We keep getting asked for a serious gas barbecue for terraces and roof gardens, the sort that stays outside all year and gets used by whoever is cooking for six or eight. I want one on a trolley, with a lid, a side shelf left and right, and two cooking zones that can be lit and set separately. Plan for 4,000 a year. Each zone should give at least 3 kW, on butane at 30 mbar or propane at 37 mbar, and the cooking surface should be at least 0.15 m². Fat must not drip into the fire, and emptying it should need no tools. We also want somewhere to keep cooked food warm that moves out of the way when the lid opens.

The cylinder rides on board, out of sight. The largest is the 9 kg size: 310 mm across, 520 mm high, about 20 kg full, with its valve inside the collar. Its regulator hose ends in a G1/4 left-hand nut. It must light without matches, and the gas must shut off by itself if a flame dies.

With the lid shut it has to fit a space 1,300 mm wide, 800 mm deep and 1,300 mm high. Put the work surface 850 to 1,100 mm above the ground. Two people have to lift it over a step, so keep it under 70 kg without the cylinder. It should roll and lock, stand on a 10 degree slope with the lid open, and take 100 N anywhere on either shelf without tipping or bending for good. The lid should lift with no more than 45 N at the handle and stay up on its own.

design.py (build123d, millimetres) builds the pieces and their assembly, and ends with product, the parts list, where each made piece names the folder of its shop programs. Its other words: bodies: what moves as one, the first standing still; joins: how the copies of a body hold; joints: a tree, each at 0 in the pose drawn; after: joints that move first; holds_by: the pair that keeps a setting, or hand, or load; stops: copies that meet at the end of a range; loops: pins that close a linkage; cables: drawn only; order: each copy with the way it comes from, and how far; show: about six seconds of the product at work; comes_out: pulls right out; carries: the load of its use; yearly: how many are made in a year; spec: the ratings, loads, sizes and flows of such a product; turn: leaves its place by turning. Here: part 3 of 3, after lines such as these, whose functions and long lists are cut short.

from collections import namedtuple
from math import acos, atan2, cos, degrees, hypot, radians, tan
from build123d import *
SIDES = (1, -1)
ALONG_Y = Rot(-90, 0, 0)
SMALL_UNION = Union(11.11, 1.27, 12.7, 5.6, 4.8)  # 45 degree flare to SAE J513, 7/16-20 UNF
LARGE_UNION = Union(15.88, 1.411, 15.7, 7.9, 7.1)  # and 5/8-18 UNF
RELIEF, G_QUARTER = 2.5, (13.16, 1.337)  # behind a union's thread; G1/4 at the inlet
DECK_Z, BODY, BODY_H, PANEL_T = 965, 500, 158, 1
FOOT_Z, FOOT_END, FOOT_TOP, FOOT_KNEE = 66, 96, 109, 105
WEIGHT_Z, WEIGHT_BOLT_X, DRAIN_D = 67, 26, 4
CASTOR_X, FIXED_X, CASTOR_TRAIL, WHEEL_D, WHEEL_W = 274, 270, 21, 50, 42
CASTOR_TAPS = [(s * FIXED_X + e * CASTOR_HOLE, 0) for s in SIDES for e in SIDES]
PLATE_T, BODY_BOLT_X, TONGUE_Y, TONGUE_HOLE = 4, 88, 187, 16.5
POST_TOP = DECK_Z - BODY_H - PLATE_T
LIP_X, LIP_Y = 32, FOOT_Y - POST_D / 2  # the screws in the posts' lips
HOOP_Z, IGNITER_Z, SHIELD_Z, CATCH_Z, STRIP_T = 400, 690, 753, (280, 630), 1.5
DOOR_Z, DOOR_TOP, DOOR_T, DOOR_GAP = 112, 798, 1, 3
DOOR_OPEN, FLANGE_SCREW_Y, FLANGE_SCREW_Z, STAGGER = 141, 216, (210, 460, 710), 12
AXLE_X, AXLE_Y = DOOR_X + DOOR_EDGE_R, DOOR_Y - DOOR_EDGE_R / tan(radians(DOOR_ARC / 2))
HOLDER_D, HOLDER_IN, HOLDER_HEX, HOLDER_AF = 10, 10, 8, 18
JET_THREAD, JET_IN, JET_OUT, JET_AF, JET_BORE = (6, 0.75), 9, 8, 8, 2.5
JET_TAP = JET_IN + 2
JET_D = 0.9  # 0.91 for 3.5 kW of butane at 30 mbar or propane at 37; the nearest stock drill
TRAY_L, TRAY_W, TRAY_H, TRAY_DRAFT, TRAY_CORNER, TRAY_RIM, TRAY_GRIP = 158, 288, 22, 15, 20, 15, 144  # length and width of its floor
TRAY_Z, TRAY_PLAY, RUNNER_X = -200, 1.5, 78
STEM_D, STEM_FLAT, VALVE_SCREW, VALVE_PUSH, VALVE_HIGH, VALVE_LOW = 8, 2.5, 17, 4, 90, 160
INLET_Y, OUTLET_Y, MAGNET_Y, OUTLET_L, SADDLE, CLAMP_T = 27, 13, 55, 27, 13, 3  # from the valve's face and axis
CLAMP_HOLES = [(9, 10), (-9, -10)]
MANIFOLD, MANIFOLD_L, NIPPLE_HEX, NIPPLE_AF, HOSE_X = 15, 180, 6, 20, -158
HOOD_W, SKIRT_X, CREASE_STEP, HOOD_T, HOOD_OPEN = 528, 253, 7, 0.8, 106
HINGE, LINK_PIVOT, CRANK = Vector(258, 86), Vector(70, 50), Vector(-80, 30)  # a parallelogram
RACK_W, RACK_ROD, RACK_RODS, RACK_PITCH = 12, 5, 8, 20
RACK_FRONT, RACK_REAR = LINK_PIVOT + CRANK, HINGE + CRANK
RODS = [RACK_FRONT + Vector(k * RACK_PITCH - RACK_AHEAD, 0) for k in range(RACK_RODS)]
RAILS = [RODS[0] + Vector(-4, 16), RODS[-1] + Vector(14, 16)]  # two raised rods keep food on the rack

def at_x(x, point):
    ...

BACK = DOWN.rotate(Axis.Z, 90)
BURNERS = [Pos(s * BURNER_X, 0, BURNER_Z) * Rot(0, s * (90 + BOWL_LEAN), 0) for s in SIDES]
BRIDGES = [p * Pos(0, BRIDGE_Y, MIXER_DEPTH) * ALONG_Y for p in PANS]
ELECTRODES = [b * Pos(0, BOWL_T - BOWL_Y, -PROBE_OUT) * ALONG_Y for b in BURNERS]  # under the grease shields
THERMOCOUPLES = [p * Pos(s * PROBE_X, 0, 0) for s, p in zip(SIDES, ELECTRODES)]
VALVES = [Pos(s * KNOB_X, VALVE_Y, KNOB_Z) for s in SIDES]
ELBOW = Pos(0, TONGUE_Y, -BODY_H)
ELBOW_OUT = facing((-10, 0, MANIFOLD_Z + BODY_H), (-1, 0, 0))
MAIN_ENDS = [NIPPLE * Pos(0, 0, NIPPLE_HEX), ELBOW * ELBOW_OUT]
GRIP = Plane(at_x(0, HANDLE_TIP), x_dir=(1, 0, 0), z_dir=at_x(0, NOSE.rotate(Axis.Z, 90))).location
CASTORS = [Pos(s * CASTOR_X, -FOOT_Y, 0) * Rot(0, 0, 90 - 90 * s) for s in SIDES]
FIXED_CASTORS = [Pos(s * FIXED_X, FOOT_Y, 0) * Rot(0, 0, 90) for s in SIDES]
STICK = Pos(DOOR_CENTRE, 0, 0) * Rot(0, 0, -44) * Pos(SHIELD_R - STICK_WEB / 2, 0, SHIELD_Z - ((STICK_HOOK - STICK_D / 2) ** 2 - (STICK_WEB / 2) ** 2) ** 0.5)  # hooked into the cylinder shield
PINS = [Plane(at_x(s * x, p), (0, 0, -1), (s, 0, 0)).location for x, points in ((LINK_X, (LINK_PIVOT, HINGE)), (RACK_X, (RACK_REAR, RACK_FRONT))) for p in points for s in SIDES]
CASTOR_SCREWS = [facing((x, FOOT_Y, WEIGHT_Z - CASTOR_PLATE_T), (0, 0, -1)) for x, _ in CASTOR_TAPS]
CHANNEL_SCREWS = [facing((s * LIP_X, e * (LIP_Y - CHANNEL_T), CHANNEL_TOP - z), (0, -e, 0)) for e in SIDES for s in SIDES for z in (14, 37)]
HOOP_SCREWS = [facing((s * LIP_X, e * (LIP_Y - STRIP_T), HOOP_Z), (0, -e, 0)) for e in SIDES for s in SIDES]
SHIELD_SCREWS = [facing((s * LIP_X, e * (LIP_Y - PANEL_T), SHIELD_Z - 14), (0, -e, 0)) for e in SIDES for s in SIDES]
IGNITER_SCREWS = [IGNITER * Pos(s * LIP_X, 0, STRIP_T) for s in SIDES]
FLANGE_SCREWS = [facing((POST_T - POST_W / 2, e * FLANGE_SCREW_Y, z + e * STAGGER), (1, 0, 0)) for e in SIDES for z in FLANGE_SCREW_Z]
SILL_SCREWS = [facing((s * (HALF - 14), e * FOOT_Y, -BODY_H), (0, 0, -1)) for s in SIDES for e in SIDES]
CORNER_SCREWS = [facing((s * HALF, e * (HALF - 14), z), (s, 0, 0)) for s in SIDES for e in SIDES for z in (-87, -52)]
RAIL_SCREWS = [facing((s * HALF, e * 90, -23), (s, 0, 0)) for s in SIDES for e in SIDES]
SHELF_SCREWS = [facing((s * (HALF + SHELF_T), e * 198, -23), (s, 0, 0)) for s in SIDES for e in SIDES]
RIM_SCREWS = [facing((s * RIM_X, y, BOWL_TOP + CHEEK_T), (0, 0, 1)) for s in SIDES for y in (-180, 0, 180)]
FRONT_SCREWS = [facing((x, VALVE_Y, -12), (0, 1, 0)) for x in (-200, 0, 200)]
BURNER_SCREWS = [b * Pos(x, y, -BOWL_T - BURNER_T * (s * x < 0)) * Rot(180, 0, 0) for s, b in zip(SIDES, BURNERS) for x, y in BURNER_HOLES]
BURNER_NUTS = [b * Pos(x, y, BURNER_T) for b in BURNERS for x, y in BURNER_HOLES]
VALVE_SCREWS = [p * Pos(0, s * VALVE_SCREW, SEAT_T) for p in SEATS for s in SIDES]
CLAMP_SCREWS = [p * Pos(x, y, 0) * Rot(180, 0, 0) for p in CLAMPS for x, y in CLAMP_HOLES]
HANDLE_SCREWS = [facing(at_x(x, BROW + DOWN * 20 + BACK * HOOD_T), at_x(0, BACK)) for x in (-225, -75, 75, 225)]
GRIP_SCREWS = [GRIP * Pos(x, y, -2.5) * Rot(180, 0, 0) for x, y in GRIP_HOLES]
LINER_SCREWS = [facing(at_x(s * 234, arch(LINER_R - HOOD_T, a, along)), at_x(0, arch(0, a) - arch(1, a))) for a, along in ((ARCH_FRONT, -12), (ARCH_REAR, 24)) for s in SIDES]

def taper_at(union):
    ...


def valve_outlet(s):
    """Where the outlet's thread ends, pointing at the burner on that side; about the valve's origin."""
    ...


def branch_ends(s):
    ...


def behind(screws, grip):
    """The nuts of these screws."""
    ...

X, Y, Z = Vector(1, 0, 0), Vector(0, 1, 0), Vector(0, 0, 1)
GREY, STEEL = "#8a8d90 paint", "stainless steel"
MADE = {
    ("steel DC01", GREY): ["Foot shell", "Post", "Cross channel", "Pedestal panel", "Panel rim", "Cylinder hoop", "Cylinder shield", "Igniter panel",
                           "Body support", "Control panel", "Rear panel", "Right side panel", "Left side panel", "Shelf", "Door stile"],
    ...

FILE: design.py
STANDARD = {
    "TAPPING 4.2x9.5": ["Flange screw", "Hoop screw", "Shield screw", "Igniter screw", "Sill screw", "Corner screw", "Front screw", "Grip screw"],
    "ISO7045 M5x10": ["Rail screw", "Shelf screw", "Rim screw", "Handle screw"],
    "CLINCH M4": ["Liner nut", "Burner nut"], "CLINCH M5": ["Rail nut", "Shelf nut", "Rim nut", "Trim nut", "Handle nut"], "CLINCH M6": ["Weight nut", "Channel nut", "Body nut"],
    "ISO4762 M6x50": ["Weight bolt"], "ISO7380 M6x12": ["Body bolt", "Castor screw"], "ISO7045 M4x8": ["Valve screw", "Liner screw", "Burner screw"], "ISO7045 M4x25": ["Clamp screw"],
    "ISO4017 M5x10": ["Trim screw"], "ISO4017 M6x12": ["Channel screw"],
    "ISO4035 M8x1": ["Probe nut"], "ISO4035 M16x1.5": ["Elbow nut"], "DIN6799 4": ["Clip"], "ORING 7x1.5": ["Valve seal"], "CELL AA": ["Cell"],
    "NYLON M8": ["Door shim"],  # sets the door's end play; left out where the welded frame comes short
}


def thread(male, size, start, end, place=Pos()):
    return {"male": male, "d": size[0], "pitch": size[1], "from": (place * Pos(0, 0, start)).position, "to": (place * Pos(0, 0, end)).position}


def unit(name, material, finish, grams, *threads, **more):
    return {"bought": name, "material": material, "finish": finish, "grams": grams, "threads": list(threads), **more}


def valve(s):
    taps = [thread(False, (4, 0.7), 0, 9, Pos(x, INLET_Y + y, -SADDLE)) for x, y in CLAMP_HOLES] + [thread(False, (4, 0.7), 0, 4, Pos(0, 0, e * VALVE_SCREW) * ALONG_Y) for e in SIDES]
    return unit(VALVE_NAMES[s < 0], "brass", "brass", 160, thread(True, SMALL_UNION, 0, taper_at(SMALL_UNION), valve_outlet(s)), *taps)


def bought_hose(name, grams, union, ends):
    return unit(f"corrugated stainless gas hose with {name} flare nuts", "stainless steel 304", STEEL, grams, *[thread(False, union, 3, taper_at(union), e) for e in ends], flexible=True)


VALVE_NAMES = [f"gas plug valve with flame failure device and ignition switch, {hand} outlet" for hand in ("right", "left")]
SPARKER = "electronic pulse igniter 1.5 V, two outlets, AA holder"
SWIVEL, FIXED = "twin-wheel swivel castor 50 mm with brake, M8 stem, 40 kg", "twin-wheel fixed castor 50 mm with brake, steel bracket with two-hole plate, 40 kg"
CASTOR_THREAD, PROBE_THREAD, NECK = thread(True, (8, 1.25), WEIGHT_Z, WEIGHT_Z + 15), thread(True, (8, 1), 0, -10), (22, 1.5)
PIECES = {name: {"folder": name.lower().replace(" ", "_"), "material": material, "finish": finish} for (material, finish), names in MADE.items() for name in names}
PIECES |= {name: {"bought": size} for size, names in STANDARD.items() for name in names}
PIECES |= {
    "Castor stem": unit(SWIVEL, "steel", "zinc steel", 25, CASTOR_THREAD),
    "Castor fork": unit(SWIVEL, "PA6", "black plastic", 40),
    "Castor wheels": unit(SWIVEL, "PA6", "black plastic", 45),
    "Fixed castor": unit(FIXED, "steel", "black paint", 125),
    "Rear wheels": unit(FIXED, "PA6", "black plastic", 45),
    "Door spacer": unit("nylon spacer 8.4 x 14 x 3", "PA6", "black plastic", 0.3),
    "Door catch": unit("snap-in magnetic catch, 10 N", "PA6", "black plastic", 15),
    "Cylinder strap": unit("webbing strap 25 mm with buckle and end plates", "webbing", "black fabric", 45),
    "Igniter": unit(SPARKER, "PA6", "black plastic", 45, thread(True, NECK, 0, 22)),
    "Cell contact": unit(SPARKER, "spring steel", "chrome", 0.5),
    "Knob spring": unit("spring clip for an 8 mm D stem", "stainless spring steel 301", STEEL, 0.6, flexible=True),
    "Igniter nut": unit("ring nut M22 x 1.5", "PA6", "black plastic", 3, thread(False, NECK, 0, 6)),
    "Igniter cap": unit("cell cap M22 x 1.5 with contact", "PA6", "black plastic", 8, thread(False, NECK, 10, 22)),  # a strip in the neck leads back from it, undrawn
    "Grommet": unit("grommet 12 for a 16.5 hole", "silicone", "black rubber", 1),
    "Tile": unit("ceramic infrared burner plaque 140 x 75 x 12, 1.75 kW", "ceramic", "#e6d8bd ceramic", 110),
    "Tile gasket": unit("ceramic fibre gasket 3 mm for two plaques", "ceramic fibre felt", "white felt", 5),
    "Electrode": unit("spark electrode in alumina, M8 x 1", "ceramic", "white ceramic", 10, PROBE_THREAD),
    "Thermocouple": unit("flame thermocouple with coaxial lead, M8 x 1", "stainless steel", STEEL, 15, PROBE_THREAD),
    "Right valve": valve(1), "Right valve plug": unit(VALVE_NAMES[0], "brass", "brass", 40),
    "Left valve": valve(-1), "Left valve plug": unit(VALVE_NAMES[1], "brass", "brass", 40),
    "Right hose": bought_hose("7/16-20", 40, SMALL_UNION, branch_ends(1)),
    "Left hose": bought_hose("7/16-20", 40, SMALL_UNION, branch_ends(-1)),
    "Main hose": bought_hose("5/8-18", 130, LARGE_UNION, MAIN_ENDS),
    "Inlet elbow": unit("bulkhead elbow, G1/4 left-hand to 5/8-18 flare", "brass", "brass", 110, thread(True, (16, 1.5), 0, -13), thread(True, G_QUARTER, -13, -27),
                        thread(True, LARGE_UNION, 0, taper_at(LARGE_UNION), ELBOW_OUT)),
    "Hose tail": unit("hose tail 8 mm with G1/4 left-hand union nut", "brass", "brass", 25, thread(False, G_QUARTER, -16, -27)),
    "Hinge pin": unit("clevis pin 6 x 11 with groove", "stainless steel 303", STEEL, 4),
    "Rack pin": unit("clevis pin 6 x 7.5 with groove", "stainless steel 303", STEEL, 3),
    "Rack clip": unit("hairpin clip for a grooved 6 mm pin", "stainless spring steel 301", STEEL, 0.2),
    "Pivot washer": unit("thick washer DIN 7349 M6", "stainless steel 304", STEEL, 5),
}
for name in (name for size, names in STANDARD.items() if size.startswith(("ISO", "DIN")) for name in names):
    PIECES[name] |= {"material": "stainless steel 304", "finish": STEEL}  # A2
for name in (*STANDARD["TAPPING 4.2x9.5"], "Handle nut", "Liner nut", "Burner nut"):
    PIECES[name] |= {"material": "stainless steel 420", "finish": STEEL}  # hardened, to bite into stainless sheet
PIECES["Valve seal"]["material"] = "rubber FKM"
PIECES["Foot weight"]["threads"] = [thread(False, (8, 1.25), WEIGHT_Z, FOOT_END - 4, Pos(s * CASTOR_X, 0, 0)) for s in SIDES] + [thread(False, (6, 1), WEIGHT_Z, FOOT_END - 5, Pos(at)) for at in CASTOR_TAPS]
PIECES["Jet holder"]["threads"] = [thread(False, JET_THREAD, HOLDER_IN - JET_TAP, HOLDER_IN), thread(True, SMALL_UNION, -HOLDER_HEX - RELIEF, -HOLDER_HEX - taper_at(SMALL_UNION))]
PIECES["Jet"]["threads"] = [thread(True, JET_THREAD, -JET_IN, -1.5)]
PIECES["Manifold nipple"]["threads"] = [thread(True, LARGE_UNION, NIPPLE_HEX + RELIEF, NIPPLE_HEX + taper_at(LARGE_UNION))]


def copies(name, *numbers):
    """Those copies of a piece; one number alone counts them from 1."""
    return [f"{name}-{n}" for n in (range(1, numbers[0] + 1) if len(numbers) == 1 else numbers)]


def put(names, way=None, travel=100):
    step = {"put": [names] if isinstance(names, str) else names}
    return step | ({"path": way} if isinstance(way, list) else {"from": way, "travel": travel} if way else {})


def driven(name, places, travel=15, first=1):
    """Steps for fasteners, each along its own axis."""
    ways = {}
    for n, place in enumerate(places, first):
        ways.setdefault(tuple(round(v, 5) for v in place.z_axis.direction), []).append(f"{name}-{n}")
    return [put(names, way, travel) for way, names in ways.items()]


def group(name, *steps):
    return {"group": name, "steps": list(steps)}


def trolley_frame(n):
    nuts = behind(CHANNEL_SCREWS, 0)[8 - 4 * n:12 - 4 * n]
    return group(f"leg {n}", put(f"Foot shell-{n}"), put(copies("Weight nut", 2 * n - 1, 2 * n), Z), put(f"Post-{n}", Z), *driven("Channel nut", nuts, 5, 9 - 4 * n), put(f"Top plate-{n}", Z),
                 put(f"Foot weight-{n}", -Z), put(copies("Weight bolt", 2 * n - 1, 2 * n), -Z))


def burner(n):
    outward = BURNERS[n - 1].z_axis.direction
    return [group(f"venturi {n}", put(f"Mixing tube-{2 * n - 1}"), put(f"Mixing tube-{2 * n}", outward)),
            group(f"tile frame {n}", put(f"Tile frame-{n}"), *driven("Burner nut", BURNER_NUTS[6 * n - 6:6 * n], first=6 * n - 5)),
            group(f"burner {n}", put(f"Burner pan-{n}"), put(f"@venturi {n}", -Y, 220), put(f"Diffuser-{n}", -outward),
                  put(f"Tile-{2 * n - 1}", -outward), put(f"Tile-{2 * n}", -outward),
                  put(f"Tile gasket-{n}", -outward),  # it goes in wrapped round the tiles
                  put(f"@tile frame {n}", -outward),  # welded before the bridge stands in the torch's way
                  put(f"Jet bridge-{n}", -Y, 40), put(f"Jet holder-{n}", -Y, 20), put(f"Jet-{n}", [Y * 10, BURNERS[n - 1].x_axis.direction * 40]))]


def pinned(n):
    inward = PINS[n - 1].z_axis.direction * -15
    way = [inward, Z * 40, Y * 400] if n > 6 else inward  # the last are fitted with the hood open; here they go in under its rear edge
    return [put(f"Hinge pin-{n}" if n < 5 else f"Rack pin-{n - 4}", way, 15), put(f"Clip-{n}" if n < 5 else f"Rack clip-{n - 4}", -PINS[n - 1].x_axis.direction, 15)]


def up(point):
    return Vector(point) + Z * DECK_Z


def hinge(name, on, at, axis, **more):
    return {"name": name, "type": "hinge", "on": on, "moves": name, "at": at, "axis": axis, **more}


def both(name):
    return copies(name, 2)


def knobs(**moves):
    return {f"{hand} knob.{way}": value for hand in ("right", "left") for way, value in moves.items()}


def lead(d, finish, *points):
    """A cable from terminal to terminal, through (point, direction) pairs."""
    return {"d": d, "finish": finish, "through": [["frame", point, way] for point, way in points]}


def from_igniter(k):
    """Up the front post from that terminal, and through the grommet."""
    x = 7 * k
    return [((x, -LIP_Y - 8, IGNITER_Z + 28), Z), ((x / 4, -TONGUE_Y + k % 2 * 3, POST_TOP - 20), Z), ((x / 4, -TONGUE_Y + k % 2 * 3, POST_TOP + 8), Z)]


def probe_tail(place):
    return up((place * Pos(0, 0, -18)).position)


def switch_tab(n, y):
    return up(VALVES[n].position + Vector(0, y, 25))


CABLES = [
    *[lead(3, "white silicone", *from_igniter(2 * s), (up((s * 100, -178, -150)), X * s), (up((s * 150, -195, -110)), Z), (probe_tail(p), Y)) for s, p in zip(SIDES, ELECTRODES)],  # sparks
    *[lead(1.5, "red silicone", *from_igniter(k), (up((25 + 8 * k, -200, -95)), Z), (switch_tab(0, y), -Z)) for k, y in ((-1, 30), (1, 38))],  # to the valves' switches,
    *[lead(1.5, "red silicone", (switch_tab(0, y), Z), (switch_tab(1, y), -Z)) for y in (30, 38)],  # which lie in parallel
    lead(1.5, "black silicone", *from_igniter(0), (up((110, -180, -130)), X), (up((THERMOCOUPLES[0] * Pos(6.5, 0, -3)).position), Y)),  # earth, under a nut on the bare bowl
    *[lead(2, "copper", (probe_tail(p), -Y), (up((s * 96, -194, -135)), -Z), (up(v.position + Vector(0, MAGNET_Y, -12)), Z)) for s, p, v in zip(SIDES, THERMOCOUPLES, VALVES)],  # flame failure
    lead(1.5, STEEL, ((STICK * Pos(1, 0, -20)).position, -Z), (STICK.position + Vector(-14, 2, -380), -X), ((LIP_X, STRIP_T - LIP_Y, IGNITER_Z - 4), Z)),  # the lighting stick's chain
]
HOOD = ["Hood skin-1", "Hood liner-1", "Right hood cheek-1", "Left hood cheek-1", "Handle-1", "Handle spacer-1", "Grip strip-1", *both("Hood band"), *both("Hood rib"), *both("Hood pad"),
        *copies("Liner screw", 4), *copies("Liner nut", 4), *copies("Handle screw", 4), *copies("Handle nut", 4), *copies("Grip screw", 3), *both("Rack pin"), *both("Rack clip")]
HANDS, ALL_RODS = ("Right", "Left"), copies("Rack rod", len(RODS + RAILS))

product = {
    "name": "Two-burner infrared gas barbecue grill on a trolley",
    "yearly": 4000,
    "pieces": PIECES,
    "bodies": {
        "frame": ["Foot shell-1"], "hood": HOOD, "tray": ["Grease tray-1"],
        "rack": [*both("Rack side"), *ALL_RODS, *copies("Rack pin", 3, 4), *copies("Rack clip", 3, 4)],
        "door": ["Pedestal panel-1", *both("Panel rim"), "Door stile-1"],
        **{f"{hand.lower()} {body}": names for n, hand in enumerate(HANDS, 1) for body, names in {
            "link": [f"Rack link-{n}"], "knob": [f"Knob-{n}", f"Knob spring-{n}", f"{hand} valve plug-1"], "swivel": [f"Castor fork-{n}"], "front wheel": [f"Castor wheels-{n}"], "rear wheel": [f"Rear wheels-{n}"]}.items()},
    },
    "joins": [
        *[[f"Post-{n}", f"{other}-{n}", "weld"] for n in (1, 2) for other in ("Foot shell", "Top plate")],  # MIG
        *[[f"Panel rim-{n}", f"Pedestal panel-{(n + 1) // 2}", "weld"] for n in range(1, 5)],  # TIG, stitched
        ["Door stile-1", "Pedestal panel-1", "weld"],  # TIG, along both edges: stitches of 15 at a pitch of 85
        *[[rail, tube, "weld"] for rail in both("Frame rail") for tube in both("Frame tube")],  # MIG
        *[[f"Shelf arm-{n}", f"Shelf-{(n + 1) // 2}", "weld"] for n in range(1, 5)],  # MIG
        *[[name, "Bowl-1", "weld"] for name in (*both("Tray runner"), "Valve shield-1")],  # spot welds
        *[[rod, side, "weld"] for rod in ALL_RODS for side in both("Rack side")],  # TIG plug welds
        *[[a, b, "weld"] for n, hand in enumerate(HANDS, 1) for a, b in (  # TIG, stitched, and dressed where it shows
            (f"Diffuser-{n}", f"Burner pan-{n}"), (f"Hood band-{n}", "Hood skin-1"),
            *((name, f"{hand} trim cheek-1") for name in (f"Trim cap-{n}", "Rear trim-1", f"Hood stop-{n}", f"Pivot washer-{n + 2}")),
            (f"{hand} hood cheek-1", "Hood liner-1"), (f"Hood rib-{n}", "Hood liner-1"))],
        *[[f"Mixing tube-{n}", f"{name}-{(n + 1) // 2}", "weld"] for n in range(1, 5) for name in ("Burner pan", "Jet bridge")],  # TIG, all round at the pan
        *[[*copies("Mixing tube", 2 * n - 1, 2 * n), "weld"] for n in (1, 2)],  # resistance seam welds
        *[[f"Tile frame-{n}", f"Burner pan-{n}", "weld"] for n in (1, 2)],  # TIG, one fillet all round the outside of the pan, clamped on a copper plate, and tested for leaks
        *[[f"Manifold {end}-1", "Manifold-1", "weld"] for end in ("cap", "nipple")],  # TIG, all round, and tested for leaks
        *[[f"Jet holder-{n}", f"Jet bridge-{n}", "solder"] for n in (1, 2)],  # silver braze
        *[[f"{name} nut-{n}", sheet, "press"] for name, sheets in {
            "Weight": ["Foot shell-1"] * 2 + ["Foot shell-2"] * 2, "Channel": ["Post-2"] * 4 + ["Post-1"] * 4, "Body": ["Body support-2"] * 2 + ["Body support-1"] * 2,
            "Rail": ["Frame rail-1"] * 2 + ["Frame rail-2"] * 2, "Shelf": ["Frame rail-1"] * 2 + ["Frame rail-2"] * 2, "Rim": ["Frame rail-1"] * 3 + ["Frame rail-2"] * 3,
            "Trim": ["Shelf-1"] * 3 + ["Shelf-2"] * 3, "Handle": ["Handle-1"] * 4, "Liner": ["Hood skin-1"] * 4,
            "Burner": ["Tile frame-1"] * 6 + ["Tile frame-2"] * 6}.items() for n, sheet in enumerate(sheets, 1)],
        *[[f"Knob spring-{n}", name, "clamp"] for n, hand in enumerate(HANDS, 1) for name in (f"Knob-{n}", f"{hand} valve plug-1")],
        *[[name, "Cross channel-1", "glue"] for name in both("Cylinder pad")],
        *[[name, "Post-1", "snap"] for name in both("Door catch")],
        *[[f"Rack clip-{n}", f"Rack pin-{n}", "snap"] for n in range(1, 5)],
        *[[name, "Hood liner-1", "snap"] for name in both("Hood pad")], ["Grommet-1", "Top plate-1", "snap"],
        *[[name, "Bowl-1", "rests"] for name in (*both("Grill plate"), "Drip shield-1")], ["Lighting stick-1", "Cylinder shield-1", "rests"],
    ],
    "joints": [
        hinge("hood", "frame", up(at_x(0, HINGE)), -X, range=[0, HOOD_OPEN], holds_by="hand"),  # its weight keeps it on either stop
        hinge("rack", "hood", up(at_x(0, RACK_REAR)), X, range=[0, HOOD_OPEN]),
        hinge("door", "frame", (AXLE_X, AXLE_Y, DOOR_Z), Z, range=[0, DOOR_OPEN], holds_by=["Pedestal panel-1", "Door catch-1"]),
        {"name": "tray", "type": "slide", "on": "frame", "moves": "tray", "at": up((0, 0, TRAY_Z)), "axis": X, "range": [0, RUNNER_X + TRAY_L / 2 + TRAY_RIM], "comes_out": True, "after": {"door": 120}},
        *[joint for n, hand in enumerate(("right", "left")) for joint in (
            hinge(f"{hand} link", "frame", up(PINS[n].position), -X, range=[0, HOOD_OPEN]),
            {"name": f"{hand} knob", "type": "turn-slide", "on": "frame", "moves": f"{hand} knob", "at": up(VALVES[n].position), "axis": Y, "about": -Y,
             "range": {"slide": [0, VALVE_PUSH], "turn": [0, VALVE_LOW]},  # it leaves off only when pushed in, and springs back out
             "holds_by": [f"{HANDS[n]} valve plug-1", f"{HANDS[n]} valve-1"]},
            hinge(f"{hand} swivel", "frame", CASTORS[n].position + Z * (WEIGHT_Z - 15), Z),
            hinge(f"{hand} front wheel", f"{hand} swivel", (CASTORS[n] * Pos(CASTOR_TRAIL, 0, WHEEL_D / 2)).position, Y),
            hinge(f"{hand} rear wheel", "frame", FIXED_CASTORS[n].position + Z * WHEEL_D / 2, X))],
    ],
    "loops": [{"between": [f"{hand} link", "rack"], "at": up(PINS[6 + n].position), "axis": X} for n, hand in enumerate(("right", "left"))],
    "stops": [
        {"joint": "hood", "at": 0, "between": ["Hood pad-1", "Bowl-1"]}, {"joint": "hood", "at": HOOD_OPEN, "between": ["Hood rib-1", "Hood stop-1"]},
        {"joint": "door", "at": 0, "between": ["Pedestal panel-1", "Door catch-1"]}, {"joint": "door", "at": DOOR_OPEN, "between": ["Pedestal panel-1", "Post-2"]},
        {"joint": "tray", "at": 0, "between": ["Grease tray-1", "Tray runner-1"]},
    ],
    "order": [
        trolley_frame(1), trolley_frame(2),
        put("@leg 1"), put("Cross channel-1", Y), *driven("Channel screw", CHANNEL_SCREWS[4:], first=5), put("@leg 2", Y), *driven("Channel screw", CHANNEL_SCREWS[:4]),
        *[put([f"Castor stem-{n}", f"Castor fork-{n}", f"Castor wheels-{n}"], -Z) for n in (1, 2)],
        *[put([f"Fixed castor-{n}", f"Rear wheels-{n}"], -Z) for n in (1, 2)], *driven("Castor screw", CASTOR_SCREWS, 70),
        put(both("Cylinder pad"), Z, 20), put("Grommet-1", Z, 20), put("Inlet elbow-1", Z), put("Elbow nut-1", -Z, 30),
        group("door", put("Pedestal panel-1"), put("Door stile-1", Y, 30), put("Panel rim-1", -Z), put("Panel rim-2", Z)),
        group("fixed panel", put("Pedestal panel-2"), put("Panel rim-3", -Z), put("Panel rim-4", Z)),
        put("@fixed panel", -X, 300), *driven("Flange screw", FLANGE_SCREWS), put(both("Door catch"), X, 30),
        put("Cylinder hoop-1", X, 300), put("Cylinder strap-1", X, 200), *driven("Hoop screw", HOOP_SCREWS), put("Cylinder shield-1", X, 300), *driven("Shield screw", SHIELD_SCREWS),
        put("Hose tail-1", -Z, 60),
        group("igniter", put("Igniter panel-1"), put(["Igniter-1", "Cell contact-1"], -Y), put("Igniter nut-1", Y)), put("@igniter", Y, 50), *driven("Igniter screw", IGNITER_SCREWS),
        put("Cell-1", Y, 70), put("Igniter cap-1", Y, 30), put("Lighting stick-1", [Z * 10, STICK.x_axis.direction * 25, X * 100]),
        put("Door spacer-1", Z, 20), put("@door", X, 300), put("Door spacer-2", Y), put("Door shim-1", Y), put("Door axle-1", Z, 750),
        *[group(f"support {n}", put(f"Body support-{n}"), put(copies("Body nut", 5 - 2 * n, 6 - 2 * n), Z)) for n in (1, 2)],
        group("gas train", put("Manifold-1"), put("Manifold cap-1", X), put("Manifold nipple-1", -X), put(both("Valve seal"), Z),
              *[put([f"{hand} valve-1", f"{hand} valve plug-1"], Z) for hand in HANDS], put(both("Valve clamp"), -Z), *driven("Clamp screw", CLAMP_SCREWS, 40),
              *[put(f"{hand} hose-1", valve_outlet(s).z_axis.direction, 30) for hand, s in zip(HANDS, SIDES)]),  # their nuts are tightened on the bench
        put("Control panel-1", Z), put("Rear panel-1", Z), put("@support 1", Z, 200), put("@support 2", Z, 250),
        put(copies("Body bolt", 1, 2), [-Z * 15, Y * 100]), put(copies("Body bolt", 3, 4), [-Z * 15, -Y * 100]),

        put("Front trim-1", -Y), *driven("Front screw", FRONT_SCREWS),
        put("@gas train", [Z * 4, Y * 80, Z * 200]), put(both("Knob seat"), -Y), *driven("Valve screw", VALVE_SCREWS), put("Main hose-1", -X, 30),
        *[group(f"rail {n}", put(f"Frame rail-{n}"), *driven("Rail nut", behind(RAIL_SCREWS, 0)[2 * n - 2:2 * n], first=2 * n - 1),
                *driven("Shelf nut", behind(SHELF_SCREWS, 0)[2 * n - 2:2 * n], first=2 * n - 1), put(copies("Rim nut", 3 * n - 2, 3 * n - 1, 3 * n), -Z)) for n in (1, 2)],
        *burner(1), *burner(2),
        *[group(f"trim {n}", put(f"{hand} trim cheek-1"), put(f"Trim cap-{n}", Z), put([f"Hood stop-{n}", f"Pivot washer-{n + 2}"], -X * s)) for n, hand, s in zip((1, 2), HANDS, SIDES)],
        group("trims", put("@trim 1"), put("Rear trim-1", -X), put("@trim 2", -X),
              *[step for n, s in enumerate(SIDES, 1) for step in (put(f"Pivot washer-{n}", -X * s), put(f"Rack link-{n}", -X * s), *pinned(n))]),
        group("bowl", put("Bowl-1"), put(both("Tray runner"), -Z), put("Valve shield-1", -Y), put(both("Electrode") + both("Thermocouple"), Y, 40), put(copies("Probe nut", 4), -Y, 30)),
        group("firebox", put(both("Frame tube")), put("@rail 1", Z), put("@rail 2", Z), put("@bowl", Z, 250), put("@trims", Z), *driven("Rim screw", RIM_SCREWS),
              put("Grease tray-1", X, 300)),  # in the works it goes in last of all, with the door open
        put("@firebox", Z, 250),
        *[step for n, s, b in zip((1, 2), SIDES, BURNERS) for step in (  # through the open sides, where a spanner reaches the hoses' other nuts
            put(f"@burner {n}", [Y * 12, X * s * 20, b.z_axis.direction * 160]), put(f"Grease shield-{n}", -b.z_axis.direction))],

        *driven("Burner screw", BURNER_SCREWS),
        put("Right side panel-1", X, 130), put("Left side panel-1", -X, 130), *driven("Sill screw", SILL_SCREWS), *driven("Corner screw", CORNER_SCREWS), *driven("Rail screw", RAIL_SCREWS),
        put("Drip shield-1", Z, 200), put(both("Grill plate"), Z, 200),
        *[step for n, s in enumerate(SIDES, 1) for step in (
            group(f"shelf {n}", put(f"Shelf-{n}"), put(copies("Trim nut", 3 * n - 2, 3 * n - 1, 3 * n), Y, 10), put(copies("Shelf arm", 2 * n - 1, 2 * n), -X * s, 400),
                  put(f"Shelf trim-{n}", -Y), put(copies("Trim screw", 3 * n - 2, 3 * n - 1, 3 * n), -Y, 15)),
            put(f"@shelf {n}", X * s, 200), put(copies("Shelf screw", 2 * n - 1, 2 * n), [X * s * 40, -Z * 100]))],
        group("handle", put("Handle-1"), *driven("Handle nut", behind(HANDLE_SCREWS, 0), 5), put("Grip strip-1", -GRIP.z_axis.direction), *driven("Grip screw", GRIP_SCREWS)),
        group("outer hood", put("Hood skin-1"), *driven("Liner nut", behind(LINER_SCREWS, 0), 1.5), put("Hood band-1", X), put("Hood band-2", -X), put("Handle spacer-1", -Y), put("@handle", at_x(0, -BACK)), *driven("Handle screw", HANDLE_SCREWS)),
        group("rack", put("Rack side-1"), put(ALL_RODS, -X), put("Rack side-2", -X)),
        group("hood", put("Hood liner-1"), put("Hood rib-1", X), put("Hood rib-2", -X), put("Right hood cheek-1", X), put("Left hood cheek-1", -X), put(both("Hood pad"), -Z),
              put("@outer hood", Z), *driven("Liner screw", LINER_SCREWS), put("@rack", -Z), *pinned(5), *pinned(6)),
        put("@hood", Z, 200), *[step for n in (3, 4, 7, 8) for step in pinned(n)],
        *[step for n in (1, 2) for step in (group(f"knob {n}", put(f"Knob-{n}"), put(f"Knob spring-{n}", Y, 50)), put(f"@knob {n}", -Y))],
    ],
    "show": [{"move": {"hood": HOOD_OPEN}, "seconds": 1.4}, {"move": knobs(slide=VALVE_PUSH), "seconds": 0.3}, {"move": knobs(turn=VALVE_HIGH), "seconds": 0.6},
             {"light": True, "seconds": 0.5}, {"move": knobs(slide=0), "seconds": 0.2},
             {"move": {"door": 120}, "seconds": 0.8}, {"move": {"tray": 120}, "seconds": 0.6}, {"move": {"tray": 0}, "seconds": 0.5},
             {"move": {"door": 0, "hood": 0, **knobs(turn=VALVE_LOW)}, "seconds": 1.5}],
    "carries": [*({"on": [name], "newtons": 100} for name in both("Shelf")), {"on": both("Grill plate"), "newtons": 80},
                {"on": copies("Rack rod", RACK_RODS), "newtons": 30}, {"on": both("Cylinder pad"), "newtons": 200}],
    "cables": CABLES,
    "spec": {
        "size": [1140, 708, 1165], "use": "outdoor", "volts": 1.5, "mates": [["Inlet elbow-1", "G1/4"]],
        "hot": {name: 850 for name in copies("Tile", 4)} | {name: 250 for name in both("Burner pan")},  # the mixture cools the pans
        "flows": [{"of": "propane gas", "bar": 0.037, "in": up(ELBOW.position - Z * 50), "out": up((m * Pos(0, 0, HOLDER_IN + 2)).position),
                   "open": {f"{hand} knob.turn": VALVE_HIGH}, "shut": {f"{hand} knob.turn": 0}, "bore": JET_D} for hand, m in zip(("right", "left"), BRIDGES)],
    },
}
